We run delivery robots in hotels under service contracts and repair them ourselves.
We need an indoor robot with closed compartments that takes goods from the front desk to guests' rooms.

1. It carries 40 kg and about 110 litres in four private compartments. Each takes a box 350 × 150 mm and 250 mm high. Staff can join compartments into three or two without tools.
2. Goods stand between 300 and 800 mm above the floor, so that wheelchair users reach them.
3. It is at most 600 mm long, 550 mm wide and 1,350 mm high, and turns round in a 700 mm passage. Empty, it weighs at most 65 kg.
4. It drives at 1.2 m/s and stops from that within 1 m. Fully laden, it climbs 5° ramps and crosses 10 mm sills.
5. It runs on 24 V, draws 60 W on average, works 10 hours and recharges within 5.
6. It uses our docks: two sprung contacts at heights of 122 and 163 mm, 20 N each, 29 V and 6 A, with an infrared beacon midway.
7. A compartment opens by itself within 3 seconds for its guest, and stays shut to others. A moving door presses with at most 15 N at its closing edge. Staff can open it with a flat battery.
8. It finds its way among guests, luggage and glass doors.
9. Our software needs a 10.1-inch touch screen facing the guest. An emergency stop is within reach.
10. A litre of spilt drink must not reach the electronics.
11. Without power it stays put on a ramp, yet one person can push it away.
12. We change the battery on site without lifting the robot, and the drive wheels without opening the body.
13. We take 600 a year, at a middle price. The maker builds service robots and has a sheet-metal shop. Moulds for covers can be paid for; press dies for metal cannot.

The designer's answer:

**What ramp, sill and stop ask**

I design for 100 kg: 60 kg of robot and 40 kg of goods. A 5° ramp with a rolling coefficient of 0.03 takes 981 × (0.087 + 0.03) = 115 N. A stop at 0.8 m/s² from 1.2 m/s takes 0.9 m. I don't brake harder, because the body is tall and a load may lie high and forward.

**Turning in 700 mm**

Two drive wheels stand on the middle line, with a caster near each corner. The robot then turns about its own centre, and its 520 × 480 mm base sweeps a circle of 629 mm. With the drive axle 175 mm further back, the front corners would sweep about 920 mm.

Six wheels need some give. At the foot of a 5° ramp, the middle of a 350 mm caster base hangs 350/4 × tan 5° = 7.7 mm high, so rigid drive wheels would lose the floor. Springing the casters instead would let the tall body rock. I fix the casters and spring the drive wheels, with 9 mm of travel down and 12 mm up.

**Grip and torque**

Each wheel sits in a milled aluminium carrier, which slides on two 12 mm posts. Two springs of 8 N/mm, squeezed by 11 mm, give 176 N; with the unit's own 38 N, a tyre presses with 214 N. The ramp therefore needs a friction of 115/428 = 0.27. At the ramp's foot a tyre keeps 92 N for a moment. At full upward travel it carries 406 N, 65 mm outside the posts. That puts 406 × 65 / (2 × 42) = 314 N on each ball bushing. The hub's peak push of 171 N at the floor adds 171 × 112 / (2 × 42) = 228 N lengthwise on the lower ones. It also twists the carrier about its posts, 90 mm apart, with 171 × 65 / (2 × 90) = 62 N a bushing. The worst one then carries √(376² + 228²) = 440 N. That is over the catalogue's dynamic rating of about 410 N, but it lasts only for the jolt at a sill, and the static rating is about 600 N.

The wheels are bought 140 mm servo hubs. A gearmotor with a belt would add wear parts that the owner pays for. The ramp takes 115 × 0.07 / 2 = 4.0 N m a wheel, against 6.5 rated. Standing on it takes 3.0 N m, against 3.5 from each spring-applied brake. A 65 mm caster meets a 10 mm sill at 46°, so the push is (981 − 428)/2 × 1.04 = 288 N, or 293 N with the casters' trail counted. The hubs' 12 N m peak gives 343 N.

**Four compartments under 800 mm**

Four compartments stacked singly would put the top floor at 300 + 3 × 250 = 1,050 mm. Two tiers, each split down the middle, put the shelves at 329 and 719 mm. The divider is a sheet that slides out rearward, which makes three or two compartments. Its flag lies behind both leaves, so it moves only with both doors open.

Doors set in the rear end alone would have 344 mm between the round corners, or 172 mm a half before jambs and divider. I let each leaf wrap its corner and hinge close to the side seam. About 175 mm then stays free past the divider's flag. Ahead of the hinges the liner steps out to the skin, and two domes in the lower ceiling use the room inside the light band.

**Doors that a hand stops and a stranger can't open**

A 150:1 worm gearmotor drives a moulded acetal sector through a brass pinion, 3:1. That gives 1.5 N m at 45° a second. Pushing the 4 N latch up its 45° bevel, 147 mm from the pivot, takes about 0.6 N m before friction.

A disc spring of 250 N makes the pinion a slip clutch, set for 2 N m at the door. Over 0.21 m that is about 10 N at the closing edge. The clutch also means that 10 N would pull a shut door open, so a 6 mm solenoid bolt locks it. A pull of 200 N at the edge puts 200 × 214/147 = 290 N on the bolt, or 10 MPa in shear and about 100 MPa in bending. The visor's rear vents open into the upper bolts' room, where a hood hides each knob. Staff lift the upper bolts under the cap, which has security screws, and the lower ones through sealed holes under the upper shelf.

**Carrying the body past the scanner**

The lidar looks out through a slot between base and body. Four 16 mm steel posts carry the body across it, and a wedge-shaped neck behind the lidar leaves about 280° of view, less two shadows of 6° from the front posts. A 3 mm steel floor deck leads the load from four aluminium uprights to the posts. Most sheet higher up is aluminium, to keep the weight low. A lidar misses glass, so ultrasonic pairs look both ways. One depth camera watches the floor ahead, and another looks out at the rear.

**Few moulds, no metal dies**

At 600 a year the outer shells are moulded ABS, 3 mm thick. The tier shells are symmetrical about their middle height. One leaf mould therefore serves all four doors, and one side-panel mould all four sides. Brackets, decks and liners are laser-cut and bent. Thin sheet takes clinch nuts and studs.

**Power and cables**

Electronics and light draw 40 W. Wheels and brakes draw 40 W for half the time, which makes 60 W on average. Ten hours take 600 Wh of the 768 Wh that a 30 Ah lithium iron phosphate pack holds at its 25.6 V. The stop button first brakes the wheels, then a relay cuts wheels and doors two seconds later.

Trunk cables climb behind the left side panel, with a keyed plug in each tier. The wheels' leads have free bows for their travel. The cap's leads have loops, so it lifts 150 mm still plugged in.

**Building and mending**

The base plate takes battery, casters, suspensions, electronics and sensors; then the top plate closes the chassis. The drive wheels go in from below, each held by a clamp plate with four screws. Skirts, lower tier, light band, upper tier and head follow. The battery slides out forward once the front skirt, its sensor bracket and one strap are off.

**Check against the brief**

1. Load: drawn for 20 kg a shelf. The strength of shelves and decks isn't shown, and is to be worked out and load-tested. Volume: missed. Two bays of 0.16 m² × 0.32 m hold about 103 litres; walls, door frames and hinges take the rest. Tiers 22 mm taller would cure it but tip sooner: do 103 litres serve the buyer? The box fits: 175 mm wide at the flag, about 270 mm high over the shelf's rim, 395 mm deep. Joining without tools: met. The divider slides out over the rim, which leaves 25 mm under it, where things would pass to the neighbour. An aluminium plate fills that gap, and staff lift it out once the divider is out. Notches of 12 × 4 mm in its foot let a spill spread over the whole tray, so liquid still reaches the neighbour's goods. Must each compartment keep its own spill? The buyer has yet to say.
2. Reach: met, 329 and 719 mm.
3. Size: met, 520 × 480 × 1,200 mm, turning in 629 mm. Mass: my estimate of the pieces is about 60 kg, to be weighed. That is under 65.
4. Speed: met, 985° a second give 985/360 × π × 0.14 = 1.2 m/s. Ramp: met for torque; at its foot the lightly pressed tyres need a friction of 981 × (0.044 + 0.03) / (2 × 92) = 0.39, to be tested. Stop: 0.9 m at 0.8 m/s², which leaves 0.1/1.2 = 0.08 s to react, to be tested. I estimate that the rear casters lift at 1.0 m/s² with 20 kg lying high and 100 mm forward, to be tested; braking at 0.9 m/s² would come too near that. Sill: to be tested with a centred load, which needs a dry floor with a friction of about 0.7. Missed if all 40 kg lies 100 mm toward a sharp sill, where I estimate 400 N. So it takes sills, which its map marks, with a run-up, to be tested: 100 kg at 0.3 m/s bring 4.5 J and the hubs push on, while lifting that end by 10 mm takes 400/1.04 × 0.01 = 3.8 J.
5. Draw and running time: not shown. The 60 W is an estimate right at the limit, and 10.2 hours pass by only 2 %. The draw is to be measured over a shift; if it is higher, the electronics must take less. A 25 Ah pack would last 10.7 hours when new, but only 8.5 once it has aged to 80 % of its capacity. The 30 Ah pack then still gives 768 × 0.8/60 = 10.2 hours. Charging after ten hours' use: 23.4/6 = 3.9 hours plus taper, to be tested, while the electronics sleep. Run flat, a new pack would take 30/6 = 5 hours plus taper, which is over the 5. The robot therefore returns to its dock after 24 Ah, which gives 24 × 25.6/60 = 10.2 hours of work and takes 24/6 = 4 hours plus taper.
6. Dock: heights met, with the infrared eye midway and a charging line for 6 A. The brakes hold 2 × 3.5/0.07 = 100 N against the contacts' 40 N. The strips lie 7 mm behind the bumper's foremost point, so the contacts' reach is to be tested.
7. Opening: met, 2 seconds. Staying shut: each door has one bolt, at its top, so a hard pull at the lower corner is to be tested. Edge force: about 10 N by calculation; clutch friction scatters, to be tested. Flat battery: met, but slow for the lower doors.
8. Navigation: to be tested.
9. Stop button: met, on top at the guest's side, 1,139 mm up. Screen: 10.1 inches, but only 28° from flat, so a seated guest's view is to be tested.
10. Spill: met for what lands inside the shelf's rim. A rim of 10 mm would hold 1.5 litres on the level, but only about 0.2 on a 5° ramp. It is 25 mm high, and holds 0.2 × 2.5² = 1.25 litres on the ramp. Whether a quick spill there passes the plate's notches in time is to be tested. For what lands outside the rim the deck below is the barrier, to be tested. So is a spill on the cap, where foam, membrane and screw heads must keep it out.
11. Holding: met, 3.0 of 3.5 N m. A knob on the rear lifts both brakes by cable, with about 65 N. Pushing it then takes 981 × 0.03 = 29 N on the level and 115 N up the ramp, applied low; to be tried by one person.
12. Battery: met. Drive wheels: missed. A wheel drops out from below with the robot raised, but its leads and brake cable end inside the base, so the skirts must come off to free them. They need plugs and a cable joint within reach of the wheel's opening. The lower doors' motors are reached only with the upper tier off; whether that suits the buyer's own repairs is still to be asked.
13. Price: not costed. No press dies are needed.

One more weak spot: by estimate, a push of 20 N at the empty robot's head starts to tilt it. It could fall on a child, so the base needs ballast and a wider caster stance, to be worked out within 65 kg and 700 mm and tilt-tested. The model that follows lacks three things, and they hold up its release: the missing 7 litres, or the buyer's word that 103 serve; the plugs and cable joint at the drive wheels; and the ballast with the wider stance.

design.py (build123d, millimetres) builds the pieces and their assembly, and ends with product, the parts list, where each made piece names the folder of its shop programs. Its other words: bodies: what moves as one, the first standing still; joins: how the copies of a body hold; joints: a tree, each at 0 in the pose drawn; after: joints that move first; holds_by: the pair that keeps a setting, or hand, or load; flexible: thin and springy; stops: copies that meet at the end of a range; couples: gears, screws, belts and cables; rolls: how it runs on the floor; springs: their two ends; cables: drawn only; order: each copy with the way it comes from, and how far; show: about six seconds of the product at work; comes_out: pulls right out; along: threaded on before the wire is fixed; carries: the load of its use; yearly: how many are made in a year; spec: the ratings, loads, sizes and flows of such a product; drives: what moves each axis; tools: tool points with their payload. Part 1 of 4:

FILE: design.py
"""Hotel delivery robot: two tiers of closed compartments with four powered doors, on a base with two sprung drive wheels and four casters.
+x is forward (cameras, lidar, dock contacts); the doors and the screen face the guest at -x."""
import math
from functools import cache
from itertools import accumulate

from build123d import *


# ---------------------------------------------------------------- plans: front x, rear x, half width, front and rear corner radius
BOW = 1100  # radius of the bowed ends
BASE_PLAN = (260, -260, 240, 70, 70)
BODY_PLAN = (224, -224, 216, 52, 52)
VISOR_PLAN = (247, -236, 228, 30, 58)
WALL = 3
DRAFT = 1

# ---------------------------------------------------------------- skirt: (inset from the plan, height, blend radius)
SKIRT_FOOT, SKIRT_TOP, LIP_INSET = 32, 261.5, 60
SKIRT_WALL = ((8, 89), (14.5, 222))
SEAM_GAP = 0.6
SEAM_COVER, SEAM_COVER_Z, SEAM_COVER_T = (32, 106), 163, 1.5
SEAM_SCREWS = [(x, s) for x in (-8, 8) for s in (-32, 32)]
SONAR_Z, SONAR_PITCH, SONAR_D = 204, 30, 16
REAR_SONARS = (-70, 0, 70)
STRIP, STRIP_Z, STRIP_SCREW = (70, 9, 10), (122, 163), 24
DOCK_EYE_Z = sum(STRIP_Z) / 2
REAR_CAMERA_Z, PANEL_Z, PANEL_PITCH, PANEL_WINDOW = 165, 130, 33, (100, 37, 6)
XLR_HOLE, XLR_SCREWS, XLR_FLANGE = 24, [(-9.5, 12), (9.5, -12)], (26, 31, 2)  # the D-size cut-out of an XLR socket, IEC 61076-2-103
USB_WINDOW = (15, 8, 2)  # passes the 12.35 x 6.5 overmould of a USB-C plug

# ---------------------------------------------------------------- chassis
BASE_Z, BASE_T = 34, 5
BASE_TOP = BASE_Z + BASE_T
SPACER_D, SPACER_L = 14, 51
BEAM_W, BEAM_L, BEAM_T, BEAM_H = 80, 410, 3, 24
BEAM_Z = BASE_TOP + SPACER_L
BEAM_TOP = BEAM_Z + BEAM_T
BEAM_FEET = [(x, y) for x in (-22, 22) for y in (-86, 86)]
POST_D, POST_AT, RACK_Y = 16, (20, 118), 50
PLATE_Z, PLATE_T = 254, 4
PLATE_TOP = PLATE_Z + PLATE_T
SLOT_POSTS = [(165, -150), (165, 150), (-120, -128), (-120, 128)]
LIDAR_X, LIDAR_Z, LIDAR_HOLES, LIDAR_EARS = 160, 240, 44, [(x, y) for x in (-15, 15) for y in (-54, 54)]
SKIRT_EARS = [(-14, 172), (14, 172)]
SENSOR_X, SENSOR_FEET = 237, [(222, -60), (222, 60)]

# ---------------------------------------------------------------- wheels
WHEEL_D, WHEEL_W, TRACK = 140, 51, 380
AXLE_Z, AXLE_D, AXLE_FLATS, AXLE_END = WHEEL_D / 2, 15, 12, 110
HUB_STACK, BRAKE_D, BRAKE_Y = 24, 70, 143
CASTER_X, CASTER_Y, CASTER_D, CASTER_W, CASTER_GAP, TRAIL = 175, 168, 65, 20, 12, 20
CASTER_HOLES = [(x, y) for x in (-23, 23) for y in (-23, 23)]
CASTER_BAY = 106  # the base plate's corners are open from here outward

# ---------------------------------------------------------------- suspension
# All four casters are fast to the chassis. Each drive wheel rides on two guide posts, and presses on the floor with 214 N: two springs, and its own 38 N.
# With 40 kg aboard and centred, a 10 mm sill takes 293 N and a friction of 0.68 from rest, forward or in reverse. With all of it 100 toward the sill it takes about 400 N, and so a run-up.
CLAMP_Y, CLAMP_PLATE, CLAMP_HOLES = 125, (46, 30, 5), [(x, y) for x in (-16, 16) for y in (-7, 7)]
GUIDE_D, GUIDE_X, DROOP, BUMP = 12, 45, 9, 12
BUSHING_D, BUSHING_L, BUSHING_GAP, BUSHING_LEDGE = 21, 30, 12, 3  # LM12UU
DROOP_BUFFER_T, BUFFER_BORE, SPRING_WASHER_T, COLLAR = 4, GUIDE_D - 0.4, 2.5, (28, 11)
CARRIER, CARRIER_Z = (120, CLAMP_PLATE[1], BUSHING_LEDGE + 2 * BUSHING_L + BUSHING_GAP), BASE_TOP + DROOP_BUFFER_T + DROOP
SADDLE_W, SADDLE_Z, CLAMP_ROOM = 60, 44, 50  # the carrier's notches for the damper and for the clamp plate
SPRING_WIRE, SPRING_D, SPRING_COILS, SPRING_FREE, SPRING_L = 2.5, 24, 5, 45, 34  # 8 N/mm, 88 N as fitted; the collars set it on a scale
CHEEK_X, CHEEK_Y, CHEEK_T, CHEEK_RIM, HORN_X, HORN_W, LEDGE_X = (108, 220), 91, 12, 18, 165, 20, 122
CASTER_BRACKET, CASTER_BRACKET_T, BRACKET_BOLTS = (90, 66, 52), 5, [(-28, 116), (28, 116)]  # width at root and tip, height

# ---------------------------------------------------------------- hand release of the brakes
# A knob on the rear panel pulls both brakes' levers through Bowden cables, with about 65 N, and its ratchet keeps them lifted without any power.
LEVER_ANGLE, LEVER_R, LEVER_Y, LEVER_SWING, BOWDEN_D = 45, 85, 156, 5, 4
RELEASE_STROKE = round(LEVER_R * math.sin(math.radians(LEVER_SWING)), 1)

# ---------------------------------------------------------------- battery and electronics
BATTERY, BATTERY_X, THIN_T = (280, 150, 82), 16, 1.5
BATTERY_Z = BASE_TOP + THIN_T
PAD, PAD_SQUEEZE = (20, 100, 3), 1
STRAP_HOLES = [(157, -35), (157, 35)]
RACK_Z, RACK_T = BEAM_TOP + SPACER_L, 2
RACK_TOP = RACK_Z + RACK_T
DRIVE_X, DRIVE, DRIVE_HOLES = -66, (97, 150, 31), [(x, y) for x in (-35, 35) for y in (-70, 70)]
BRIDGE_H, BRIDGE_HOLES = 44, [(x, y) for x in (-65, 65) for y in (-22, 22)]
COMPUTER, COMPUTER_HOLES = (100, 120, 36), [(x, y) for x in (-35, 35) for y in (-66, 66)]
IMU_HOLES = [(0, -17), (0, 17)]
BOARD_T, STANDOFF_H = 1.6, 10
POWER_X, POWER_BOARD, POWER_HOLES = 84, (132, 150), [(x, y) for x in (-50, 50) for y in (-70, 0, 70)]
DOOR_BOARD_X, DOOR_BOARD, DOOR_BOARD_HOLES = -30, (70, 100), [(x, y) for x in (-31, 31) for y in (-46, 46)]

POWER_SOCKETS = {"battery": (32, -60), "drive": (-32, -60), "strips": (59, -12), "jack": (59, 12), "switch": (-42, -12), "computer": (-42, 18), "sensors": (42, 45), "stop": (-32, 66), "quick stop": (-42, 44), "head": (-6, 66), "doors": (24, 66),
                 "battery data": (59, 34), "charge sense": (59, 54), "release": (-59, -16), "right brake": (-59, -42), "left brake": (-59, 56)}
DOOR_SOCKETS = {"bus in": (-12, 42), "bus out": (14, 42), "light": (28, 18), "right motor": (-29, -31), "left motor": (-29, 27), "right ends": (-29, -11), "left ends": (-29, 7), "right latch": (-22.5, -41), "left latch": (-22.5, 40)}

# ---------------------------------------------------------------- tiers; heights count from the tier's foot
TIER_Z, TIER_H = (315, 705), 340
PANEL_H, SEAM_X, PANEL_GAP = 339, 167, 1.5
SHELL_BEVEL, SEAM_BEVEL = (1.6, 5), 1.2  # depth and height of the facet along a shell's top and foot; the break at its upright seams
COVER_X = SEAM_X + PANEL_GAP / 2 - 0.5  # the fixed cover's seam is closer than a door's
TRAY_Z, KEEL_Z, KEEL_TOP, KEEL_PLAN = 287, SKIRT_TOP + 2, 299, ((-187, 179), (-100, 179), (-88, 150), (112, 44))
TRAY_BOSSES = [(x, y) for x, y0 in ((-62, 165), (60, 150), (175, 80)) for y in (-y0, y0)]
DECK_T, FLOOR_Z = 3, 1
FLOOR_TOP, CEILING_Z = FLOOR_Z + DECK_T, TIER_H - DECK_T
UPRIGHT, SIDE_UPRIGHT, CORNER_UPRIGHT = 20, (-85, 202), (186, 190)  # the front pair stands askew in the corners
UPRIGHT_TURNS = {(x, way * y): -way * turn for (x, y), turn in ((SIDE_UPRIGHT, 90), (CORNER_UPRIGHT, 135)) for way in (-1, 1)}
UPRIGHTS = list(UPRIGHT_TURNS)
STACK_POSTS = [(x, way * y) for x, y in ((-85, 163), (160, 160)) for way in (-1, 1)]
CAP_POSTS = [(x, y) for x in (-85, 100) for y in (-163, 163)]
LINER_X, LINER_Y, LINER_T, LINER_REAR, HEM = 209, SIDE_UPRIGHT[1] - UPRIGHT / 2, 1, -166, 8
BAY_X, BAY_Y, BAY_CORNER = 2, 210, sum(CORNER_UPRIGHT) - UPRIGHT / math.sqrt(2)  # past hinge and trunk the liner steps out to the skin; x + y of its corner
DOME, DOME_AT, DOME_H, DOME_T, DOME_STUDS = (140, 140, 12), (90, 77), 49, 2, [(-78, 0), (78, 0)]  # headroom for bottles inside the light band
LINER_SCREW_Z = (-110, 110)
PANEL_BOSSES = [(x, z) for x in (-115, -5) for z in (-135, 135)]
PANEL_HOOKS, HOOK_W, HOOK_TOP = (-100, 100), 60, BODY_PLAN[2] - BAY_Y - 0.2  # a side panel's tongues behind the front cover
FRONT_BOSSES = [(y, z) for y in (-75, 75) for z in (-135, 0, 135)]
SHELF_Z, SHELF_T, SHELF_RIM, SHELF_REAR = 14, 2.5, 25, -197
SHELF_SCREWS = [(x, y) for x in (-56, 133) for y in (-175, 175)]
SHELF_RIBS = (-100, -72, -40, -10, 18, 45, 78, 115, 150, 195)  # between the screw heads on the decks
DIVIDER_T, DIVIDER_SLOT, DIVIDER_PULL = 1.5, 2, 440
TRUNK_X, TRUNK_PITCH, TRUNK_Y, RISER_Y = -33, 10, 195.5, 86
TRUNK_SLOT, TRUNK_AT, RISER_SLOT = (58, 17, 6), (TRUNK_X - 5, TRUNK_Y + 0.5), (44, 16, 7)  # length, width, corner radius
TRUNK_PLUG, PLUG_Z = (48, 30, 10), 80
WHEEL_LEAD = (-56, 104, PLATE_Z - 4.5)  # where a wheel's lead is clipped
BAND_Z = TIER_Z[0] + TIER_H
BAND_WAIST, BAND_INSET, LED_INSET = 680, 17, 30
RING_STUDS = [(x, y) for x in (-60, 60) for y in (-177, 177)] + [(x, y) for x in (-182, 182) for y in (-80, 80)]

# ---------------------------------------------------------------- doors and their drives
PIVOT_X, PIVOT_Y, ROD_D, DOOR_SWING = -153, 203, 8, 90  # so near the seam that the heel never stands more than 5 off the side panel
DOOR_TRIM = 0.6  # a leaf is so much shorter at top and bottom than the fixed shells
HEEL_ROOM, GRIP, GRIP_Y = 2, (8, 80), -25  # the side panel's chamfer that the heel swings round; the rib that opens a dead door by hand
LEAF_RIB_X, LEAF_RIB_Y = -210, (-135, -2)  # a leaf's cross ribs run on behind the flat of the divider's flag, so that one shut door keeps the divider in its slots
FRAME_X, FRAME_T, FRAME_R, FRAME_H, FRAME_Y = -206, 5, 8, 330, (-150, -46)
DOOR_BOSSES, DOOR_BOSS_HOLE = [(y, z) for y in (-118, -64) for z in (-135, 0, 135)], 3.9
MODULE, SECTOR_TEETH, PINION_TEETH, BACKLASH = 1.25, 60, 20, 0.15
GEAR_CENTRES, MESH_ANGLE = MODULE * (SECTOR_TEETH + PINION_TEETH) / 2, 6
MOTOR_X, MOTOR_Y = PIVOT_X + GEAR_CENTRES * math.sin(math.radians(MESH_ANGLE)), PIVOT_Y - GEAR_CENTRES * math.cos(math.radians(MESH_ANGLE))
SECTOR_H, SECTOR_WEB, SECTOR_HUB, SECTOR_CUT, MAGNET_R = 8, 3, 15, 17, 27
SECTOR_Z, SECTOR_ANGLE = (TIER_H + FRAME_H) / 2 - FRAME_T - SECTOR_H, DOOR_SWING / 2 - MESH_ANGLE
SECTOR_SCREW_R, SECTOR_SCREW_ANGLES, MAGNET, MAGNET_SEAT = 13, (-25, 25), 6, 6.1
PINION_Z, PINION_W, PINION_BORE = SECTOR_Z, 8.5, 10
# A disc spring of 250 N squeezes the pinion between its hub's head and a keyed washer. It slips at 0.7 N m, which is 2 N m at the door and 10 N at its edge.
HUB_HEAD, HUB_TOP, HUB_TAIL, HUB_BORE, HUB_PLAY, HUB_PITCH, DISC_H = 14, 15.5, 7.2, 6, 0.04, 0.75, 0.7
KEYWAY, CLUTCH_WASHER, CLUTCH_NUT = (3, 3.4), (21, 1), (18, 4)  # width and floor for an MB0 tab washer; diameter and thickness; KM0 nut, DIN 981
MOTOR_PLATE, MOTOR_PLATE_Y, MOTOR_PLATE_T, MESH_SLIDE, MOTOR_SHAFT_L = (52, 56, 6), 11, 2, 5, 15
GEARBOX_HOLES, MOTOR_PLATE_HOLES = [(x, y) for x in (-9, 9) for y in (-9, 24)], [(x, y) for x in (-21.5, 21.5) for y in (0, 30)]
GUARD_Z, GUARD_X, BUFFER_Y, GUARD_HOLES = 313.5, (-182, -96), 94, [(-86, y) for y in (-130, 0, 130)]
KEEPER, KEEPER_D, KEEPER_T = (PIVOT_X + 9.5, PIVOT_Y - 3.5), 15, 1.2  # a washer that laps over the rod's top
LEAD_HOLES, GROMMET_D = [(-128, -16), (-128, 16)], 16
STOP_R, STOP_ANGLE, STOP_HEAD, STOP_SLOT = 24, 8, 7, 8  # the head of a cap screw in the upper arm runs in a slot of the ceiling
LATCH_AT, LATCH_HOLES, LATCH_H, BOLT_D, BOLT_STROKE = (-164, 56), [(0, -16), (0, 16)], 34, 6, 6
RELEASE_D, RELEASE_SEAL = 22, (30, 0.3)
# A door counts as locked when its bolt's switch is pressed and the magnet in its tongue is seen. The magnet is lost at 3 degrees, and up to 5 the bolt rides on the tongue.
SHUT_AT, TONGUE_X = (-172, 65), -149
COVER_REAR, COVER_W, COVER_Y = -194.5, 68, 161  # the sector cover, behind the guard's notch

# ---------------------------------------------------------------- head
ROOF_Z = TIER_Z[1] + TIER_H
RIM = ((145, 1075), (165, 1078), (187, 1085), (205, 1092), (220, 1099), (230, 1110), (238, 1119), (248, 1127))  # x, height of the cap's rim
CROWN = ((100, 1115), (125, 1118), (150, 1126), (175, 1136), (200, 1143), (220, 1146))  # x, height of the cap's top
CROWN_PLAN, HUMP_FOOT_PLAN = (220, -184, 178, 30, 36), (204, -54, 152, 24, 22)
HUMP_TOP_PLAN, HUMP_FACE_PLAN = (127, -36, 139, 18, 16), (116, -29, 124, 6, 6)
SCREEN_TILT, SCREEN_AT, SCREEN_GLASS, SCREEN_BODY = 28, (42, 1159), (143, 226), (153, 236, 9)  # 10.1 inch
SCREEN_ROOM, GASKET_T, GASKET_GAP = 1.1, 1.5, 1  # the foam is squeezed by a third
SCREEN_CLAMP_Y, SCREEN_BOSSES = 80, ((-62, 1100), (134, 1174))
FISHEYE_Z, BEZEL = 1104, (68, 20)
CHIN_Z, CHIN_WINDOW, BUTTON_AT = 1062, (235, 15, 60), (231, 80, 1066)
CAMERA_FEET = [(172, -22), (172, 22)]
STOP_AT, SPEAKER_AT, MIC_AT = (-85, 137), (-102, -70), (-125, 0)
HEAD_COMPUTER_X, ANTENNAS = 85, [(75, -120), (75, 120)]
SCREEN_LOOP, MIC_LOOP, STOP_LOOP = (0, 48, -150), (-25, 10, 75), (-70, -120, 60)  # service loops of the cap's leads: x of the legs, y of the turn


# ================================================================ helpers
def tan(degrees):
    return math.tan(math.radians(degrees))


def polar(r, degrees):
    return r * math.cos(math.radians(degrees)), r * math.sin(math.radians(degrees))


def outline(plan, inset=0.0, z=0.0):
    """The eight edges of a plan: straight sides, bowed ends and round corners, anticlockwise from the right side."""
    front, rear, half, r_front, r_rear = plan
    ends = []
    for tip, r, way in ((front, r_front, 1), (rear, r_rear, -1)):
        turn = math.degrees(math.asin((half - r) / (BOW - r)))
        x = tip - way * (BOW - polar(BOW - r, turn)[0])
        corner = [(x + way * polar(r - inset, a)[0], half - r + polar(r - inset, a)[1]) for a in (90, (90 + turn) / 2, turn)]
        ends.append([Vector(u, -way * v, z) for u, v in corner] + [Vector(tip - way * inset, 0, z)] + [Vector(u, way * v, z) for u, v in corner[::-1]])
    edges = []
    for before, end in zip(ends[::-1], ends):
        edges += [Edge.make_line(before[-1], end[0]), *(Edge.make_three_point_arc(*end[k:k + 3]) for k in (0, 2, 4))]
    return edges


def plan_face(plan, inset=0.0, z=0.0):
    return Face(Wire(outline(plan, inset, z)))


def stack(plan, rows):
    """The solid through a plan's outlines, one for each (inset, height)."""
    return Solid.make_loft([Wire(outline(plan, inset, z)) for inset, z in rows], ruled=True)


def blended(points, closed=True):
    """A wire through corners (u, v) or (u, v, radius), in the XY plane."""
    spots, count, runs = [Vector(*p[:2]) for p in points], len(points), []
    for k, at in enumerate(spots):
        if len(points[k]) > 2 and points[k][2]:
            a, b, r = (spots[k - 1] - at).normalized(), (spots[(k + 1) % count] - at).normalized(), points[k][2]
            half = math.radians(a.get_angle(b)) / 2
            runs.append([at + a * (r / math.tan(half)), at + (a + b).normalized() * (r / math.sin(half) - r), at + b * (r / math.tan(half))])
        else:
            runs.append([at])
    edges = []
    for k, run in enumerate(runs):
        edges += [Edge.make_three_point_arc(*run)] if len(run) > 1 else []
        ahead = runs[(k + 1) % count][0]
        edges += [Edge.make_line(run[-1], ahead)] if (closed or k < count - 1) and (ahead - run[-1]).length > 1e-6 else []
    return Wire(edges)


def ring(plan, profile):
    """A profile of (inset, height, blend radius) swept once round a plan."""
    edges = outline(plan)
    section = Plane(edges[0] @ 0, x_dir=(0, 1, 0), z_dir=(1, 0, 0)) * Face(blended(profile))
    return Solid.sweep(section, Wire(edges), transition=Transition.TRANSFORMED)


def prism(points, plane, amount, both=False):
    """A blended polygon on a plane, drawn out along the plane's normal."""
    start = plane.offset(-amount) if both else plane
    return Solid.extrude(start * Face(blended(points)), plane.z_dir * amount * (2 if both else 1))


def fold(path, t, r):
    """The section of sheet of thickness t that lies to the left of a path, with inside radius r in its bends."""
    ways = [(Vector(*b) - Vector(*a)).normalized() for a, b in zip(path, path[1:])]
    face, back = [], []
    for k, at in enumerate(path):
        a, b = ways[max(k - 1, 0)], ways[min(k, len(ways) - 1)]
        shift, turn = Vector(-a.Y - b.Y, a.X + b.X) * (t / (1 + a.dot(b))), a.cross(b).Z
        radii = (0, 0) if abs(turn) < 1e-9 else (r + t, r) if turn > 0 else (r, r + t)
        face.append((*at, radii[0]))
        back.append((at[0] + shift.X, at[1] + shift.Y, radii[1]))
    return face + back[::-1]


def bent(sheet, half_width):
    """A folded strip: sheet is (plane of its section, path, thickness, inside radius)."""
    plane, path, t, r = sheet
    return prism(fold(path, t, r), plane, half_width, both=True)


def pin(at, way, d, length, draft=0.0):
    """A round pin from a point along a direction; a draft widens it as it goes."""
    plane = Plane(Vector(*at), z_dir=way)
    return Solid.make_cone(d / 2, d / 2 + length * tan(draft), length, plane) if draft else Solid.make_cylinder(d / 2, length, plane)


def rib(a, b, way, height, tip=1.3):
    """A drafted rib whose free edge runs from a to b, and whose root lies height further along way."""
    a, b, grow = Vector(*a), Vector(*b), height * tan(0.7)
    plane = Plane((a + b) / 2, x_dir=b - a, z_dir=way)
    return Solid.make_loft([plane.offset(h) * Wire.make_rect((b - a).length + 2 * g, tip + 2 * g) for h, g in ((0, 0), (height, grow))], ruled=True)


def drill(spots, d, depth=400.0, plane=Plane.XY):
    """Holes through the piece being built, square to a plane, or to a depth on both sides of it."""
    add([pin(plane.from_local_coords((u, v, -depth)), plane.z_dir, d, 2 * depth) for u, v in spots], mode=Mode.SUBTRACT)


def lead_in(at, way, d):
    """The chamfer at the mouth of a bore that goes in along a direction."""
    add(Solid.make_cone(d / 2 + LEAD_IN, d / 2, LEAD_IN, Plane(Vector(*at), z_dir=way)), mode=Mode.SUBTRACT)


def rounded_slot(size, grow=0.0):
    length, width, radius = size
    return Face(blended([(x * (length / 2 + grow), y * (width / 2 + grow), radius + grow) for x, y in ((-1, -1), (1, -1), (1, 1), (-1, 1))]))


def screw_boss(tip, way, height):
    """A drafted boss for a 3.5 mm tapping screw, from its tip to a wall, cored down to the wall's level."""
    add(pin(tip, way, BOSS_D, height + 1.5, 0.5))
    add(pin(tip, way, PILOT, height, -0.5), mode=Mode.SUBTRACT)


def tapped_end(at, way, d, pitch, depth):
    """A blind thread with its run-out and the drill's point."""
    core, plane = d - pitch, Plane(Vector(*at), z_dir=way)
    add([pin(at, way, d, depth), pin(at, way, core, depth + 3 * pitch), Solid.make_cone(core / 2, 0, 0.3 * core, plane.offset(depth + 3 * pitch))], mode=Mode.SUBTRACT)


def shifted(spots, *origins):
    return [(x + u, y + v) for x, y in origins for u, v in spots]


def both_sides(spots):
    return [(x, side * y) for side in (-1, 1) for x, y in spots]


def grid(xs, ys):
    return [(x, y) for x in xs for y in ys]


def through(table, x):
    """The height at x on a smooth curve through a table, level before its first row."""
    rows = [(table[0][0] - 20, table[0][1]), *table, (2 * table[-1][0] - table[-2][0], 2 * table[-1][1] - table[-2][1])]
    if x <= table[0][0]:
        return table[0][1]
    k = max(i for i in range(1, len(rows) - 2) if rows[i][0] <= x)
    (x0, z0), (x1, z1), (x2, z2), (x3, z3) = rows[k - 1:k + 3]
    h, t = x2 - x1, (x - x1) / (x2 - x1)
    m1, m2 = 0 if k == 1 else (z2 - z0) / (x2 - x0), (z3 - z1) / (x3 - x1)
    return (1 + 2 * t) * (1 - t) ** 2 * z1 + t * (1 - t) ** 2 * h * m1 + t * t * (3 - 2 * t) * z2 + t * t * (t - 1) * h * m2


LOW = (Align.CENTER, Align.CENTER, Align.MIN)
HIGH = (Align.CENTER, Align.CENTER, Align.MAX)
UP, DOWN, FORE, AFT, LEFT, RIGHT = (0, 0, 1), (0, 0, -1), (1, 0, 0), (-1, 0, 0), (0, 1, 0), (0, -1, 0)
PILOT, BOSS_D = 2.8, 7  # for 3.5 mm screws in plastics
LEAD_IN = 0.5
CLINCH_HOLE, STUD_HOLE = {3: 4.2, 4: 5.4}, 4  # for self-clinching nuts and studs: sheet under 5 mm is too thin for a thread of M4 or more


# ================================================================ skirt
(WALL_INSET, WALL_Z), (SHOULDER_INSET, SHOULDER_Z) = SKIRT_WALL
SKIRT_LEAN = math.degrees(math.atan2(SHOULDER_INSET - WALL_INSET, SHOULDER_Z - WALL_Z))
SKIRT_OUTSIDE = [(0, SKIRT_FOOT), (2.2, 87, 2.5), (WALL_INSET, WALL_Z, 1.5), (SHOULDER_INSET, SHOULDER_Z, 3.5), (19.5, 225, 1.5), (20, 229, 3), (40, SKIRT_TOP, 8), (LIP_INSET, SKIRT_TOP)]
SKIRT_INSIDE = [(LIP_INSET, PLATE_TOP), (41.4, PLATE_TOP, 4.5), (23, 228, 1), (22.3, 223.2, 3), (17.4, 220.2, 1), (10.9, 86.8, 3.5), (5.1, 84.8, 1), (WALL, SKIRT_FOOT)]
SEAM_Y = BASE_PLAN[2] - WALL_INSET - (SEAM_COVER_Z - WALL_Z) * tan(SKIRT_LEAN)
SEAM_PLANES = [Plane((0, side * SEAM_Y, SEAM_COVER_Z), x_dir=(-side, 0, 0), z_dir=(0, side, tan(SKIRT_LEAN))) for side in (-1, 1)]
SEAM_PAD = WALL + SEAM_COVER_T
END_PLANE = Plane.YZ.offset(SENSOR_X)


def skirt_openings(end):
    """What the end slide forms in the front (1) or the rear (-1) skirt."""
    with BuildSketch(END_PLANE) as openings:
        with Locations(*shifted([(-SONAR_PITCH / 2, 0), (SONAR_PITCH / 2, 0)], *[(y, SONAR_Z) for y in ((0,) if end > 0 else REAR_SONARS)])):
            Circle(SONAR_D / 2 + 1)
        if end > 0:
            with Locations(*[(0, z) for z in STRIP_Z]):
                SlotOverall(STRIP[0] + 2, STRIP[1] + 2)
            with Locations((0, DOCK_EYE_Z)):
                Circle(SONAR_D / 2 + 0.5)
        else:  # depth camera, switch, brake release and socket, vents
            with Locations((0, REAR_CAMERA_Z)):
                RectangleRounded(62, 19, 4)
            with Locations((0, PANEL_Z)):
                RectangleRounded(*PANEL_WINDOW)
            with Locations(*grid((-88, -78, -68, -58, 58, 68, 78, 88), (142,))):
                SlotOverall(60, 4, rotation=90)
    return openings.sketch


def skirt_moulding(end):
    with BuildPart() as skirt:
        add(ring(BASE_PLAN, SKIRT_OUTSIDE + SKIRT_INSIDE))
        for plane in SEAM_PLANES:  # a pad behind each seam cover, and the cover's recess
            add(prism([(-20, -62), (20, -62), (22, 59), (-22, 59)], plane.offset(-SEAM_PAD), SEAM_PAD - 1))
            with BuildSketch(plane.offset(-SEAM_COVER_T)):
                SlotOverall(SEAM_COVER[1], SEAM_COVER[0], rotation=90)
            extrude(amount=5, mode=Mode.SUBTRACT)
        split(bisect_by=Plane.YZ.offset(SEAM_GAP / 2))
        extrude(skirt_openings(end), amount=30, mode=Mode.SUBTRACT)
    return skirt.part


SEAM_HOLE, SEAM_SINK = 3.4, 6.8  # ISO 10642 M3
SEAM_SEATS = [plane.offset(-SEAM_COVER_T) * Pos(*spot) for plane in SEAM_PLANES for spot in SEAM_SCREWS]


def skirt_half(end):
    with BuildPart() as skirt:
        add(skirt_moulding(end))
        with Locations(*SEAM_SEATS):
            CounterSinkHole(SEAM_HOLE / 2, SEAM_SINK / 2, 8, 90)
    return skirt.part


def make_front_skirt():
    return skirt_half(1)


def make_rear_skirt():
    return skirt_half(-1)


def make_seam_cover():
    with BuildPart() as cover:
        with BuildSketch():
            SlotOverall(SEAM_COVER[1] - 1, SEAM_COVER[0] - 1, rotation=90)
        extrude(amount=SEAM_COVER_T)
    return cover.part


# ================================================================ lidar slot
def riser_slot(z, grow=0.0):
    """The way of the trunk cables out of the base."""
    return Plane((TRUNK_X, RISER_Y, z)) * rounded_slot(RISER_SLOT, grow)


def make_slot_cover():
    with BuildPart() as cover:
        extrude(plan_face(BASE_PLAN, LIP_INSET - 6), amount=KEEL_Z - SKIRT_TOP, dir=UP)
        drill(SLOT_POSTS, POST_D + 0.6)
        drill([(LIDAR_X, 0)], 68)
        extrude(riser_slot(0, 2), amount=5, dir=UP, mode=Mode.SUBTRACT)
    return cover.part


def keel(inset):
    corners = [(x, -y, r) for (x, y), r in zip(KEEL_PLAN, (30, 10, 14, 24))]
    corners += [(x, -y, r) for x, y, r in corners[::-1]]
    wires = [Pos(0, 0, z) * blended(corners).offset_2d(-inset - (KEEL_TOP - z) * tan(2) - 0.01) for z in (KEEL_Z + inset, KEEL_TOP)]
    return Solid.make_loft(wires, ruled=True)


def tray_body(wall, top):
    """The under tray's outer body, or with a wall the room in it."""
    rim = 4 + wall - (top - TIER_Z[0]) * tan(2)
    bowl = stack(BODY_PLAN, [(34 + 0.27 * wall, TRAY_Z + wall), (4.4 + wall, 304 + 0.58 * wall), (rim, top)])
    return bowl.fuse(keel(wall))


def make_under_tray():
    top = TIER_Z[0] + FLOOR_Z
    with BuildPart() as tray:
        add(tray_body(0, top))
        add(tray_body(WALL, top + 1), mode=Mode.SUBTRACT)
        for x, y in TRAY_BOSSES:
            screw_boss((x, y, top), DOWN, top - TRAY_Z - WALL)
        drill(SLOT_POSTS, POST_D + 1)
        extrude(riser_slot(KEEL_Z, 2), amount=WALL + 1, dir=UP, mode=Mode.SUBTRACT)
    return tray.part


# ================================================================ tier shells, about the tier's middle height
def tier_body(wall=0.0, past=0.0):
    h, (depth, height) = PANEL_H / 2 + past, SHELL_BEVEL
    return stack(BODY_PLAN, [(wall, -h), (wall, h)] if wall else [(depth, -h), (0, height - h), (0, h - height), (depth, h)])


def end_x(y, inset):
    """How far the bowed end of the body, less an inset, lies from the middle."""
    return BODY_PLAN[0] - BOW + math.sqrt((BOW - inset) ** 2 - y * y)


def make_side_panel():
    """The outer face lies on z = 0; bosses and ribs rise toward the liner."""
    reach, edge, h, (depth, height) = BODY_PLAN[2] - LINER_Y, SEAM_X - PANEL_GAP / 2, PANEL_H / 2, SHELL_BEVEL
    with BuildPart() as panel:
        add(prism([(-h, WALL), (-h, depth), (height - h, 0), (h - height, 0), (h, depth), (h, WALL)], Plane.YZ, edge, both=True))
        for way, bevel in ((1, SEAM_BEVEL), (-1, HEEL_ROOM)):
            add(prism([(way * edge, bevel), (way * edge, 0), (way * (edge - bevel), 0)], Plane.XZ, h, both=True), mode=Mode.SUBTRACT)
        for x, y in PANEL_BOSSES:
            add(rib((x, y - 12, reach - 10), (x, y + 12, reach - 10), DOWN, reach - 11.5))
            screw_boss((x, y, reach), DOWN, reach - WALL)
        for y in (-120, -40, 40, 120):
            add([rib((-70, y, 11), (BAY_X, y, 11), DOWN, 9.5), rib((BAY_X - 5, y, HOOK_TOP), (152, y, HOOK_TOP), DOWN, HOOK_TOP - 1.5, 1.2)])
        for x, top in [(-62, 11), *grid((45, 98, 150), (HOOK_TOP,))]:
            add(rib((x, -158, top), (x, 158, top), DOWN, top - 1.5))
        for y in PANEL_HOOKS:
            add(prism([(edge - 2, WALL - 1), (edge, WALL - 1), (edge, WALL + 0.8), (edge + 4, WALL + 1.5), (edge + 4, HOOK_TOP), (edge - 1.9, HOOK_TOP)], Plane.XZ.offset(y), HOOK_W / 2, both=True))
    return panel.part


def make_front_cover():
    with BuildPart() as cover:
        add(tier_body())
        add(tier_body(WALL, 1), mode=Mode.SUBTRACT)
        split(bisect_by=Plane.YZ.offset(COVER_X))
        for way, z in grid((-1, 1), (-100, -35, 35, 100)):  # the divider's end passes between the ribs
            add(rib((LINER_X + 0.2, way * 3, z), (LINER_X + 0.2, way * 145, z), FORE, 15) & tier_body(WALL / 2))
        for y, z in FRONT_BOSSES:
            screw_boss((LINER_X, y, z), FORE, end_x(y, WALL) - LINER_X)
    return cover.part


def make_door_leaf():
    """The right leaf."""
    with BuildPart() as leaf:
        add(tier_body(past=-DOOR_TRIM))
        add(tier_body(WALL, 1), mode=Mode.SUBTRACT)
        split(bisect_by=Plane.YZ.offset(-SEAM_X - PANEL_GAP / 2), keep=Keep.BOTTOM)
        split(bisect_by=Plane.XZ.offset(1))
        chamfer(leaf.edges().filter_by(Axis.Z).group_by(Axis.X)[-1].sort_by(Axis.Y)[-1], SEAM_BEVEL)
        add(rib((BODY_PLAN[1] - GRIP[0], GRIP_Y, -GRIP[1] / 2), (BODY_PLAN[1] - GRIP[0], GRIP_Y, GRIP[1] / 2), FORE, GRIP[0] + WALL / 2, 2.2))
        for z in (-150, -68, 68, 150):
            add(rib(*[(LEAF_RIB_X, y, z) for y in LEAF_RIB_Y], AFT, 15) & tier_body(WALL / 2))
        add(rib((-213, -14, -158), (-213, -14, 158), AFT, 9.5))
        for y, z in DOOR_BOSSES:
            screw_boss((FRAME_X, y, z), AFT, end_x(y, WALL) + FRAME_X)
    return leaf.part


# ================================================================ light band
DIFFUSER_OUTSIDE = [(1, BAND_Z), (1.1, BAND_Z + 2, 1), (BAND_INSET, BAND_WAIST - 6, 5), (BAND_INSET + 0.2, BAND_WAIST)]
DIFFUSER_INSIDE = [(BAND_INSET + 3.3, BAND_WAIST), (BAND_INSET + 3.1, BAND_WAIST - 7.2, 8), (5.2, BAND_Z + 2), (5.1, BAND_Z)]
BAND_TOP = TIER_Z[1] + FLOOR_Z
LED_WALL = ((LED_INSET, BAND_WAIST), (LED_INSET + 0.5, BAND_Z))
CENTRING_LIP = [(BAND_INSET + u, BAND_WAIST - v) for u, v in ((3.9, 0), (4.1, 2.5), (5.3, 2.5), (5.4, 0))]  # inside the diffuser's top
CARRIER_OUTSIDE = [(6, BAND_TOP), (6.3, 696, 3), (BAND_INSET + 0.2, BAND_WAIST + 1.5), (BAND_INSET + 0.3, BAND_WAIST), *CENTRING_LIP, (*LED_WALL[0], 0.6), (*LED_WALL[1], 2), (44, BAND_Z)]
CARRIER_INSIDE = [(44, BAND_Z + 2.5), (LED_INSET + 2.95, BAND_Z + 2.5, 0.6), (LED_INSET + 2.45, BAND_WAIST + 2.5, 2.5), (BAND_INSET + 2.7, BAND_WAIST + 2.5, 1), (8.8, 696.9, 1), (8.5, BAND_TOP)]


MOTOR_PLACES = [Pos(MOTOR_X, -MOTOR_Y), Pos(MOTOR_X, MOTOR_Y) * Rot(0, 0, 180)]


def motor_rooms(z, height):
    """The room for both motor plates in a flange that lies on a ceiling."""
    return [Solid.extrude(place * Pos(0, MOTOR_PLATE_Y, z) * rounded_slot(MOTOR_PLATE, 1), (0, 0, height)) for place in MOTOR_PLACES]


def make_diffuser():
    with BuildPart() as diffuser:
        add(ring(BODY_PLAN, DIFFUSER_OUTSIDE + DIFFUSER_INSIDE))
    return diffuser.part


def make_band_carrier():
    with BuildPart() as carrier:
        add(ring(BODY_PLAN, CARRIER_OUTSIDE + CARRIER_INSIDE))
        drill(RING_STUDS, 5, 5, Plane.XY.offset(BAND_Z))
        add(motor_rooms(BAND_Z - 1, 5), mode=Mode.SUBTRACT)
        with BuildSketch(Plane.XY.offset(BAND_Z)):  # the trunk with its plug, and the light's lead
            with Locations((TRUNK_X + 4, 188)):
                RectangleRounded(60, 13.4, 3)
        extrude(amount=BAND_WAIST - BAND_Z + 8, taper=-DRAFT, mode=Mode.SUBTRACT)
    return carrier.part


# ================================================================ visor and cap
STEPS = (16, 5, 8, 5, 16, 5, 8, 5)  # stations on each edge of a plan
CAP_OVER = WALL + 0.3
SCREEN_PLANE = Plane((SCREEN_AT[0], 0, SCREEN_AT[1]), x_dir=(1, 0, tan(SCREEN_TILT)), z_dir=(-tan(SCREEN_TILT), 0, 1))
WELL_Z = ROOF_Z + SPACER_L
MIC_SCREWS = shifted([(0, -38), (0, 38)], MIC_AT)


def stations(plan, inset, height):
    """Points round a plan, each at the height that a function gives for its x on the plan itself."""
    spots = [[edge @ (k / n) for edge, n in zip(outline(plan, i), STEPS) for k in range(n)] for i in (inset, 0)]
    return [Vector(p.X, p.Y, height(q.X)) for p, q in zip(*spots)]


def hoop(points):
    """A smooth closed wire through stations, in eight edges."""
    def way(k):
        a, b = points[k % len(points)] - points[k - 1], points[(k + 1) % len(points)] - points[k % len(points)]
        return (a * (b.length / a.length) + b * (a.length / b.length)).normalized()
    starts = [sum(STEPS[:k]) for k in range(9)]
    runs = [(points + points[:1])[a:b + 1] for a, b in zip(starts, starts[1:])]
    sizes = [sum((q - p).length for p, q in zip(run, run[1:])) / (len(run) - 1) for run in runs]
    return Wire([Edge.make_spline(run, [way(a) * size, way(b) * size], parameters=list(range(len(run))), scale=False) for run, size, a, b in zip(runs, sizes, starts, starts[1:])])


def rim_stations(inset, lift):
    return stations(VISOR_PLAN, inset, lambda x: through(RIM, x) + lift)


@cache
def cap_bands(wall):
    """The cap's surface, or one that lies a wall inside it, as bands of hoops: rim, shoulder, crown, hump, with a blend between each two."""
    on_screen = lambda x: SCREEN_AT[1] + (x - SCREEN_AT[0]) * tan(SCREEN_TILT)
    rows = [rim_stations(-CAP_OVER, 0), rim_stations(0.3 - CAP_OVER, 7), stations(CROWN_PLAN, 0, lambda x: through(CROWN, x)),
            stations(HUMP_FOOT_PLAN, 0, lambda x: through(CROWN, x)), stations(HUMP_TOP_PLAN, 0, on_screen)]
    rows.append(stations(HUMP_FACE_PLAN, 0, on_screen))
    count = len(rows[0])
    normal = lambda k, j: (rows[k][(j + 1) % count] - rows[k][j - 1] + rows[k + 1][(j + 1) % count] - rows[k + 1][j - 1]).cross(rows[k + 1][j] - rows[k][j]).normalized()
    mitre = lambda a, b: (a + b) * (wall / (1 + a.dot(b)))
    inner = [[rows[k][j] - mitre(normal(max(k - 1, 0), j), normal(min(k, 4), j)) for j in range(count)] for k in range(1, 6)]
    rows = [rim_stations(wall - CAP_OVER, 0), *inner]
    mix = lambda a, b, f: [p + (q - p) * f for p, q in zip(a, b)]
    bands, last = [], rows[0]
    for k, (before, after) in enumerate(((0.35, 0.05), (0.14, 0.15), (0.12, 0.12), (0.22, 1)), 1):
        a, b = mix(rows[k], rows[k - 1], before), mix(rows[k], rows[k + 1], after)
        bands += [[last, a], [a, mix(mix(a, b, 0.5), rows[k], 0.5), b]]
        last = b
    return bands


def sewn(bands, *lids):
    """The solid that bands of hoops and flat lids close."""
    faces = [face for band in bands for face in Shell.make_loft([hoop(points) for points in band]).faces()]
    return Solid(Shell(faces + [Face(hoop(points)) for points in lids])).fix()


def level(points, z):
    return [Vector(p.X, p.Y, z) for p in points]


@cache
def under_cap(wall):
    """All that lies under the surface a wall inside the cap's, and under a shelf that runs out from its rim."""
    bands, rim, far = cap_bands(wall), rim_stations(wall - CAP_OVER, 0.4), rim_stations(-75, 0.4)
    return sewn([[level(far, 1000), far], [far, rim], [rim, bands[0][1]], *bands[1:]], level(far, 1000), bands[-1][-1])


def make_cap():
    outside, inside = cap_bands(0), cap_bands(WALL)
    crown = CROWN[0][1]
    with BuildPart() as cap:
        add(sewn([*outside, *inside, [outside[0][0], inside[0][0]]], outside[-1][-1], inside[-1][-1]))
        window = SCREEN_GLASS[0] * math.cos(math.radians(SCREEN_TILT)) + WALL * math.sin(math.radians(SCREEN_TILT))
        with BuildSketch(Plane.XY.offset(crown - 5)):
            with Locations((SCREEN_AT[0] + WALL / 2 * math.sin(math.radians(SCREEN_TILT)), 0)):
                RectangleRounded(window + 2 * SCREEN_ROOM, SCREEN_GLASS[1] + 2 * SCREEN_ROOM, 4 + SCREEN_ROOM)
        extrude(amount=100, mode=Mode.SUBTRACT)
        for x, y in CAP_POSTS:  # screw wells
            add(pin((x, y, WELL_Z), UP, 16, crown - 1.5 - WELL_Z, DRAFT))
            add(pin((x, y, WELL_Z + WALL), UP, 11.5, 22, DRAFT), mode=Mode.SUBTRACT)
        drill(CAP_POSTS, 6.6, 5, Plane.XY.offset(WELL_Z))
        (low_x, low_z), (high_x, high_z) = SCREEN_BOSSES
        for x, y in [*both_sides([(low_x, SCREEN_CLAMP_Y)]), *MIC_SCREWS]:
            screw_boss((x, y, low_z), UP, crown - WALL - low_z + 0.5)
        for x, y in both_sides([(high_x, SCREEN_CLAMP_Y)]):
            add(pin((x, y, high_z), UP, BOSS_D, 30, 0.5) & under_cap(WALL / 2))
            add(pin((x, y, high_z), UP, PILOT, 16, -0.5), mode=Mode.SUBTRACT)
        top = Plane.XY.offset(crown)
        drill(shifted(grid((0,), (-27, -9, 9, 27)), MIC_AT), 2.5, 5, top)
        drill([STOP_AT], 22.3, 5, top)  # 22 mm panel hole, IEC 60947-5-1, beside a well that takes the blow
        with BuildSketch(top):  # speaker grille
            with Locations(*shifted(grid((-12, -6, 0, 6, 12), (0,)), SPEAKER_AT)):
                SlotOverall(44, 2.5, rotation=90)
        extrude(amount=5, both=True, mode=Mode.SUBTRACT)
    return cap.part


def visor_body(wall, top=1140):
    """The visor's outer body, or with a wall the room in it: a chin that flares out from the body, under an upright band."""
    rows = ((BODY_PLAN, 1 + 0.4 * wall, ROOF_Z + wall), (VISOR_PLAN, 1 + wall, CHIN_Z + 0.5 * wall), (VISOR_PLAN, wall, top))
    return Solid.make_loft([Wire(outline(*row)) for row in rows], ruled=True)


def above_rim(lift, reach=10):
    """All that lies over the visor's rim."""
    outer, inner = rim_stations(-reach, lift), rim_stations(10, lift)
    return sewn([[level(outer, 1260), outer], [outer, inner], [inner, level(rim_stations(14, 0), 1135)]], level(outer, 1260), level(rim_stations(14, 0), 1135))


def button_niche(grow, z0, z1):
    x, y, _ = BUTTON_AT
    wires = [Pos(x, y, z) * blended([(-r, -r, r - 0.2), (40, -r), (40, r), (-r, r, r - 0.2)]) for z in (z0, z1) for r in (11.5 + grow + (BUTTON_AT[2] - z) * tan(DRAFT),)]
    return Solid.make_loft(wires, ruled=True)


def bezel_window():
    return Plane.YZ.offset(VISOR_PLAN[0] - 8) * Pos(0, FISHEYE_Z) * rounded_slot((*BEZEL, 1.5), 0.8)


def make_visor():
    with BuildPart() as visor:
        add(visor_body(0))
        add(visor_body(WALL, 1141), mode=Mode.SUBTRACT)
        add(above_rim(1.5), mode=Mode.SUBTRACT)
        add(button_niche(2.5, ROOF_Z + 1, BUTTON_AT[2] + 2.5) & visor_body(WALL / 2))
        add(button_niche(0, ROOF_Z - 1, BUTTON_AT[2]), mode=Mode.SUBTRACT)
        drill([BUTTON_AT[:2]], 12.2, 4, Plane.XY.offset(BUTTON_AT[2]))
        extrude(bezel_window(), amount=12, dir=FORE, mode=Mode.SUBTRACT)
        floor = Plane.XY.offset(ROOF_Z - 1)
        extrude(plan_face(BODY_PLAN, 44, ROOF_Z - 1), amount=5, dir=UP, mode=Mode.SUBTRACT)
        with BuildSketch(floor):
            with Locations((CHIN_WINDOW[0], 0)):
                RectangleRounded(CHIN_WINDOW[1], CHIN_WINDOW[2], 1.5)
            with Locations((190, 0)):  # room for the camera bracket, trunk cables, rod keepers and screw heads; vents
                RectangleRounded(44, 80, 3)
            with Locations(TRUNK_AT):
                RectangleRounded(TRUNK_SLOT[0] + 7, TRUNK_SLOT[1] + 7, 6)
            with Locations(*both_sides([KEEPER])):
                Circle(KEEPER_D / 2 + 1)
            with Locations(*UPRIGHTS):
                Circle(6)
            with Locations(*grid((-226,), range(-60, 61, 10))):
                SlotOverall(9, 4)
        extrude(amount=21, mode=Mode.SUBTRACT)
        add(motor_rooms(ROOF_Z - 1, 5), mode=Mode.SUBTRACT)
        drill(RING_STUDS, 5, 5, floor)
    return visor.part


# ================================================================ chassis
BEAM_AT = (-CASTER_X, 0)
POSTS, HORNS = shifted(both_sides([POST_AT]), BEAM_AT), both_sides([(HORN_X, CHEEK_Y)])
CHEEK_FOOT_X = (CHEEK_X[0] + CHEEK_RIM / 2, CHEEK_X[1] - CHEEK_RIM / 2)
CHEEK_FEET, GUIDE_PAIR, DAMPERS = grid(CHEEK_FOOT_X, (-CHEEK_Y, CHEEK_Y)), [(-GUIDE_X, 0), (GUIDE_X, 0)], both_sides([(0, CLAMP_Y)])
GUIDES = shifted(GUIDE_PAIR, *DAMPERS)
RACK_FEET = both_sides([(-CASTER_X, RACK_Y), (LEDGE_X, CHEEK_Y)])
BATTERY_SCREWS = STRAP_HOLES + [(-x, y) for x, y in STRAP_HOLES]
STAND_OFF_HOLE = 4.2

def make_base_plate():
    with BuildPart() as plate:
        with BuildSketch():
            add(plan_face(BASE_PLAN, WALL + 1))
            with Locations(*grid(*[(-CASTER_BAY - 150, CASTER_BAY + 150)] * 2)):
                RectangleRounded(300, 300, 60, mode=Mode.SUBTRACT)
            inner, outer = BRAKE_Y - 3, (TRACK + WHEEL_W) / 2 + 5
            with Locations(*both_sides([(0, (inner + outer) / 2)])):  # a wheel drops out through its window, with brake, axle and clamp plate
                RectangleRounded(WHEEL_D + 8, outer - inner, 6, mode=Mode.SUBTRACT)
            with Locations(*DAMPERS):
                RectangleRounded(CLAMP_ROOM + 2, CLAMP_PLATE[1] + 20, 6, mode=Mode.SUBTRACT)
            with Locations((BATTERY_X, 0)):  # the battery's tray covers this window
                RectangleRounded(240, 110, 20, mode=Mode.SUBTRACT)
        extrude(amount=BASE_T)
        drill(shifted(BEAM_FEET, BEAM_AT) + CHEEK_FEET + GUIDES, 6.6)
        drill(shifted(BATTERY_SCREWS, (BATTERY_X, 0)) + SENSOR_FEET + [(-x, y) for x, y in SENSOR_FEET], 4)
    return plate.part


BEAM_SHEET = (Plane.XZ, [(-BEAM_W / 2, BEAM_H), (-BEAM_W / 2, 0), (BEAM_W / 2, 0), (BEAM_W / 2, BEAM_H)], BEAM_T, BEAM_T)


def make_caster_beam():
    with BuildPart() as beam:
        add(bent(BEAM_SHEET, BEAM_L / 2))
        drill(shifted(CASTER_HOLES, (0, -CASTER_Y), (0, CASTER_Y)) + BEAM_FEET + both_sides([POST_AT, (0, RACK_Y)]), 6.6)
    return beam.part


# diameter, length, thread, pitch, depth of thread
SPACER = (SPACER_D, SPACER_L, 6, 1, 15)
CHASSIS_POST = (POST_D, PLATE_Z - BEAM_TOP, 6, 1, 15)
SLOT_POST = (POST_D, TIER_Z[0] + FLOOR_Z - PLATE_TOP, 8, 1.25, 16)
EDGE = 0.5  # chamfer on turned ends


def post(d, length, thread, pitch, depth):
    with BuildPart() as piece:
        Cylinder(d / 2, length, align=LOW)
        chamfer(piece.edges().filter_by(GeomType.CIRCLE), EDGE)
        tapped_end((0, 0, 0), UP, thread, pitch, depth)
        tapped_end((0, 0, length), DOWN, thread, pitch, depth)
    return piece.part


def make_spacer():
    return post(*SPACER)


def make_chassis_post():
    return post(*CHASSIS_POST)


def make_slot_post():
    return post(*SLOT_POST)


def make_top_plate():
    with BuildPart() as plate:
        extrude(plan_face(BASE_PLAN, 44), amount=PLATE_T, dir=UP)
        drill(POSTS + HORNS + GUIDES + DAMPERS, 6.6)
        drill(SLOT_POSTS, 9)
        drill([(LIDAR_X, 0)], 80)
        drill(shifted(LIDAR_EARS, (LIDAR_X, 0)) + both_sides(SKIRT_EARS), CLINCH_HOLE[4])
        drill(IMU_HOLES, CLINCH_HOLE[3])
        extrude(riser_slot(0), amount=PLATE_T, dir=UP, mode=Mode.SUBTRACT)
    return plate.part


LIDAR_DROP = PLATE_Z - LIDAR_Z
CRADLE_SHEET = (Plane.YZ, [(-66, LIDAR_DROP - 2), (-44, LIDAR_DROP - 2), (-44, -2), (44, -2), (44, LIDAR_DROP - 2), (66, LIDAR_DROP - 2)], 2, 2)
LIDAR_SCREWS = grid((-LIDAR_HOLES / 2, LIDAR_HOLES / 2), (-LIDAR_HOLES / 2, LIDAR_HOLES / 2))


def make_lidar_cradle():
    with BuildPart() as cradle:
        add(bent(CRADLE_SHEET, 34))
        drill(LIDAR_EARS, 4.5)
        drill(LIDAR_SCREWS, 3.4)
    return cradle.part


def pad_y(z):
    """The inner face of the skirt's pad at a height."""
    return SEAM_Y - (z - SEAM_COVER_Z) * tan(SKIRT_LEAN) - SEAM_PAD / math.cos(math.radians(SKIRT_LEAN))


SKIRT_BRACKET_SHEET = (Plane.YZ, [(pad_y(118), 118), (pad_y(214), 214), (188, PLATE_Z), (160, PLATE_Z)], 2, 2)


def make_skirt_bracket():
    with BuildPart() as bracket:
        add(bent(SKIRT_BRACKET_SHEET, 24))
        drill(SKIRT_EARS, 4.5, 3, Plane.XY.offset(PLATE_Z))
        drill(SEAM_SCREWS, CLINCH_HOLE[3], 8, SEAM_PLANES[1])
    return bracket.part


SENSOR_T = 2
SENSOR_SHEET = (Plane.XZ, [(SENSOR_X - 25, BASE_TOP), (SENSOR_X, BASE_TOP), (SENSOR_X, 218)], SENSOR_T, 1.5 * SENSOR_T)
SONAR_SCREWS, CAMERA_SCREWS, EYE_SCREWS = [(0, -7), (0, 7)], [(-22, 0), (22, 0)], [(-20, DOCK_EYE_Z), (20, DOCK_EYE_Z)]
STRIP_SCREWS, STRIP_LUGS = grid((-STRIP_SCREW, STRIP_SCREW), STRIP_Z), grid((0,), STRIP_Z)
LUG_HOLES, LIVE_HOLE = shifted(STRIP_LUGS, (2, 0)), 14.5  # each terminal lies on its strip itself, metal on metal
CARRIER_PLATE_T = 6


def usb_window(place):
    return Solid.extrude(place * Pos(0, 0, 1) * rounded_slot(USB_WINDOW), Plane(place).z_dir * -4)


def sensor_bracket(half_width, sonars):
    with BuildPart() as bracket:
        add(bent(SENSOR_SHEET, half_width))
        drill(SENSOR_FEET, 4.5, 3, Plane.XY.offset(BASE_TOP))
        places = [(y, SONAR_Z) for y in sonars]
        drill(shifted([(-SONAR_PITCH / 2, 0), (SONAR_PITCH / 2, 0)], *places), SONAR_D + 0.5, 3, END_PLANE)
        drill(shifted(SONAR_SCREWS, *places), 3.4, 3, END_PLANE)
    return bracket.part


def make_front_sensor_bracket():
    with BuildPart() as bracket:
        add(sensor_bracket(72, (0,)))
        drill(STRIP_SCREWS + LUG_HOLES + [(0, DOCK_EYE_Z)], LIVE_HOLE, 3, END_PLANE)  # the live screws stay clear of the steel
        drill(EYE_SCREWS, 3.4, 3, END_PLANE)
    return bracket.part


def make_rear_sensor_bracket():
    with BuildPart() as bracket:
        add(sensor_bracket(100, REAR_SONARS))
        add(usb_window(END_PLANE.location * Pos(0, REAR_CAMERA_Z)), mode=Mode.SUBTRACT)
        drill(shifted(CAMERA_SCREWS, (0, REAR_CAMERA_Z)), 3.4, 3, END_PLANE)
        drill([(PANEL_PITCH, PANEL_Z)], XLR_HOLE, 3, END_PLANE)
        drill(shifted(XLR_SCREWS, (PANEL_PITCH, PANEL_Z)), 3.2, 3, END_PLANE)
        drill([(0, PANEL_Z)], 12.2, 3, END_PLANE)
        with BuildSketch(END_PLANE):
            with Locations((-PANEL_PITCH, PANEL_Z)):
                Rectangle(19.2, 12.9)  # for a 21 x 15 rocker switch
            with Locations(*grid((-72, 72), (142,))):
                RectangleRounded(34, 64, 6)
        extrude(amount=-SENSOR_T, mode=Mode.SUBTRACT)
    return bracket.part


def make_contact_carrier():
    with BuildPart() as carrier:
        with BuildSketch():
            RectangleRounded(80, 70, 6)
        extrude(amount=CARRIER_PLATE_T)
        drill(shifted(STRIP_SCREWS + EYE_SCREWS, (0, -DOCK_EYE_Z)), 3.4)
        drill([(0, 0), *shifted(LUG_HOLES, (0, -DOCK_EYE_Z))], LIVE_HOLE)
    return carrier.part


STRIP_ROUND, STRIP_THREAD = 2, 6


def make_charging_strip():
    with BuildPart() as strip:
        with BuildSketch():
            SlotOverall(*STRIP[:2])
        extrude(amount=STRIP[2])
        fillet(strip.edges().group_by(Axis.Z)[-1], STRIP_ROUND)
        for x in (-STRIP_SCREW, 0, STRIP_SCREW):
            tapped_end((x, 0, 0), UP, 3, 0.5, STRIP_THREAD)
    return strip.part


# ================================================================ suspension
CHEEK_FACE = CHEEK_Y + CHEEK_T / 2
CASTER_BRACKET_SHEET = (Plane.YZ, [(CHEEK_FACE, BEAM_Z + CASTER_BRACKET[2]), (CHEEK_FACE, BEAM_Z), (BEAM_L / 2, BEAM_Z)], CASTER_BRACKET_T, CASTER_BRACKET_T)
CHEEK_THREADS = [((x, BASE_TOP), 1) for x in CHEEK_FOOT_X] + [((HORN_X, PLATE_Z), -1), ((LEDGE_X, RACK_Z), -1)]
GUIDE_POST = (GUIDE_D, PLATE_Z - BASE_TOP, *SPACER[2:])
CLAMP_GROOVE = (AXLE_D + 0.2, AXLE_FLATS - 0.2)  # 0.2 shallower than the flats, so that the screws squeeze the axle
CLAMP_FACE = AXLE_Z + AXLE_FLATS / 2 - CLAMP_GROOVE[1] - CARRIER_Z
CLAMP_THREAD, DAMPER_THREAD, GUIDE_HOLE = (5, 0.8, 13), (6, 1, 11), GUIDE_D + 2


def make_caster_bracket():
    """About its caster's x; turned round, it is the right one."""
    (root, tip, _), reach = CASTER_BRACKET, BEAM_L / 2
    side = [(root / 2, CHEEK_Y, 0), (root / 2, CHEEK_FACE + 25, 0), (tip / 2, reach, 5)]
    with BuildPart() as bracket:
        add(bent(CASTER_BRACKET_SHEET, root))
        add(prism(side + [(-x, y, r) for x, y, r in side[::-1]], Plane.XY, PLATE_Z), mode=Mode.INTERSECT)
        drill(shifted(CASTER_HOLES, (0, CASTER_Y)), 6.6)
        drill(BRACKET_BOLTS, 8.5, plane=Plane.XZ)
    return bracket.part


def make_cheek():
    """Drawn flat, with the robot's height along y. It carries a front caster's bracket, the top plate on its horn and the rack on its ledge."""
    (rear, front), half = CHEEK_X, HORN_W / 2
    with BuildPart() as cheek:
        with BuildSketch():
            add(Face(blended([(rear, BASE_TOP), (front, BASE_TOP), (front, RACK_Z, 4), (HORN_X + 23, RACK_Z, 6), (HORN_X + half, PLATE_Z), (HORN_X - half, PLATE_Z), (HORN_X - 23, RACK_Z, 6), (rear, RACK_Z)])))
            with Locations(((rear + front) / 2, 76)):
                RectangleRounded(front - rear - 2 * CHEEK_RIM, 44, 10, mode=Mode.SUBTRACT)
        extrude(amount=CHEEK_T, dir=UP)
        drill(shifted(BRACKET_BOLTS, (CASTER_X, 0)), 8)
        for at, way in CHEEK_THREADS:
            tapped_end((*at, CHEEK_T / 2), (0, way, 0), *SPACER[2:])
    return cheek.part


def make_guide_post():
    return post(*GUIDE_POST)
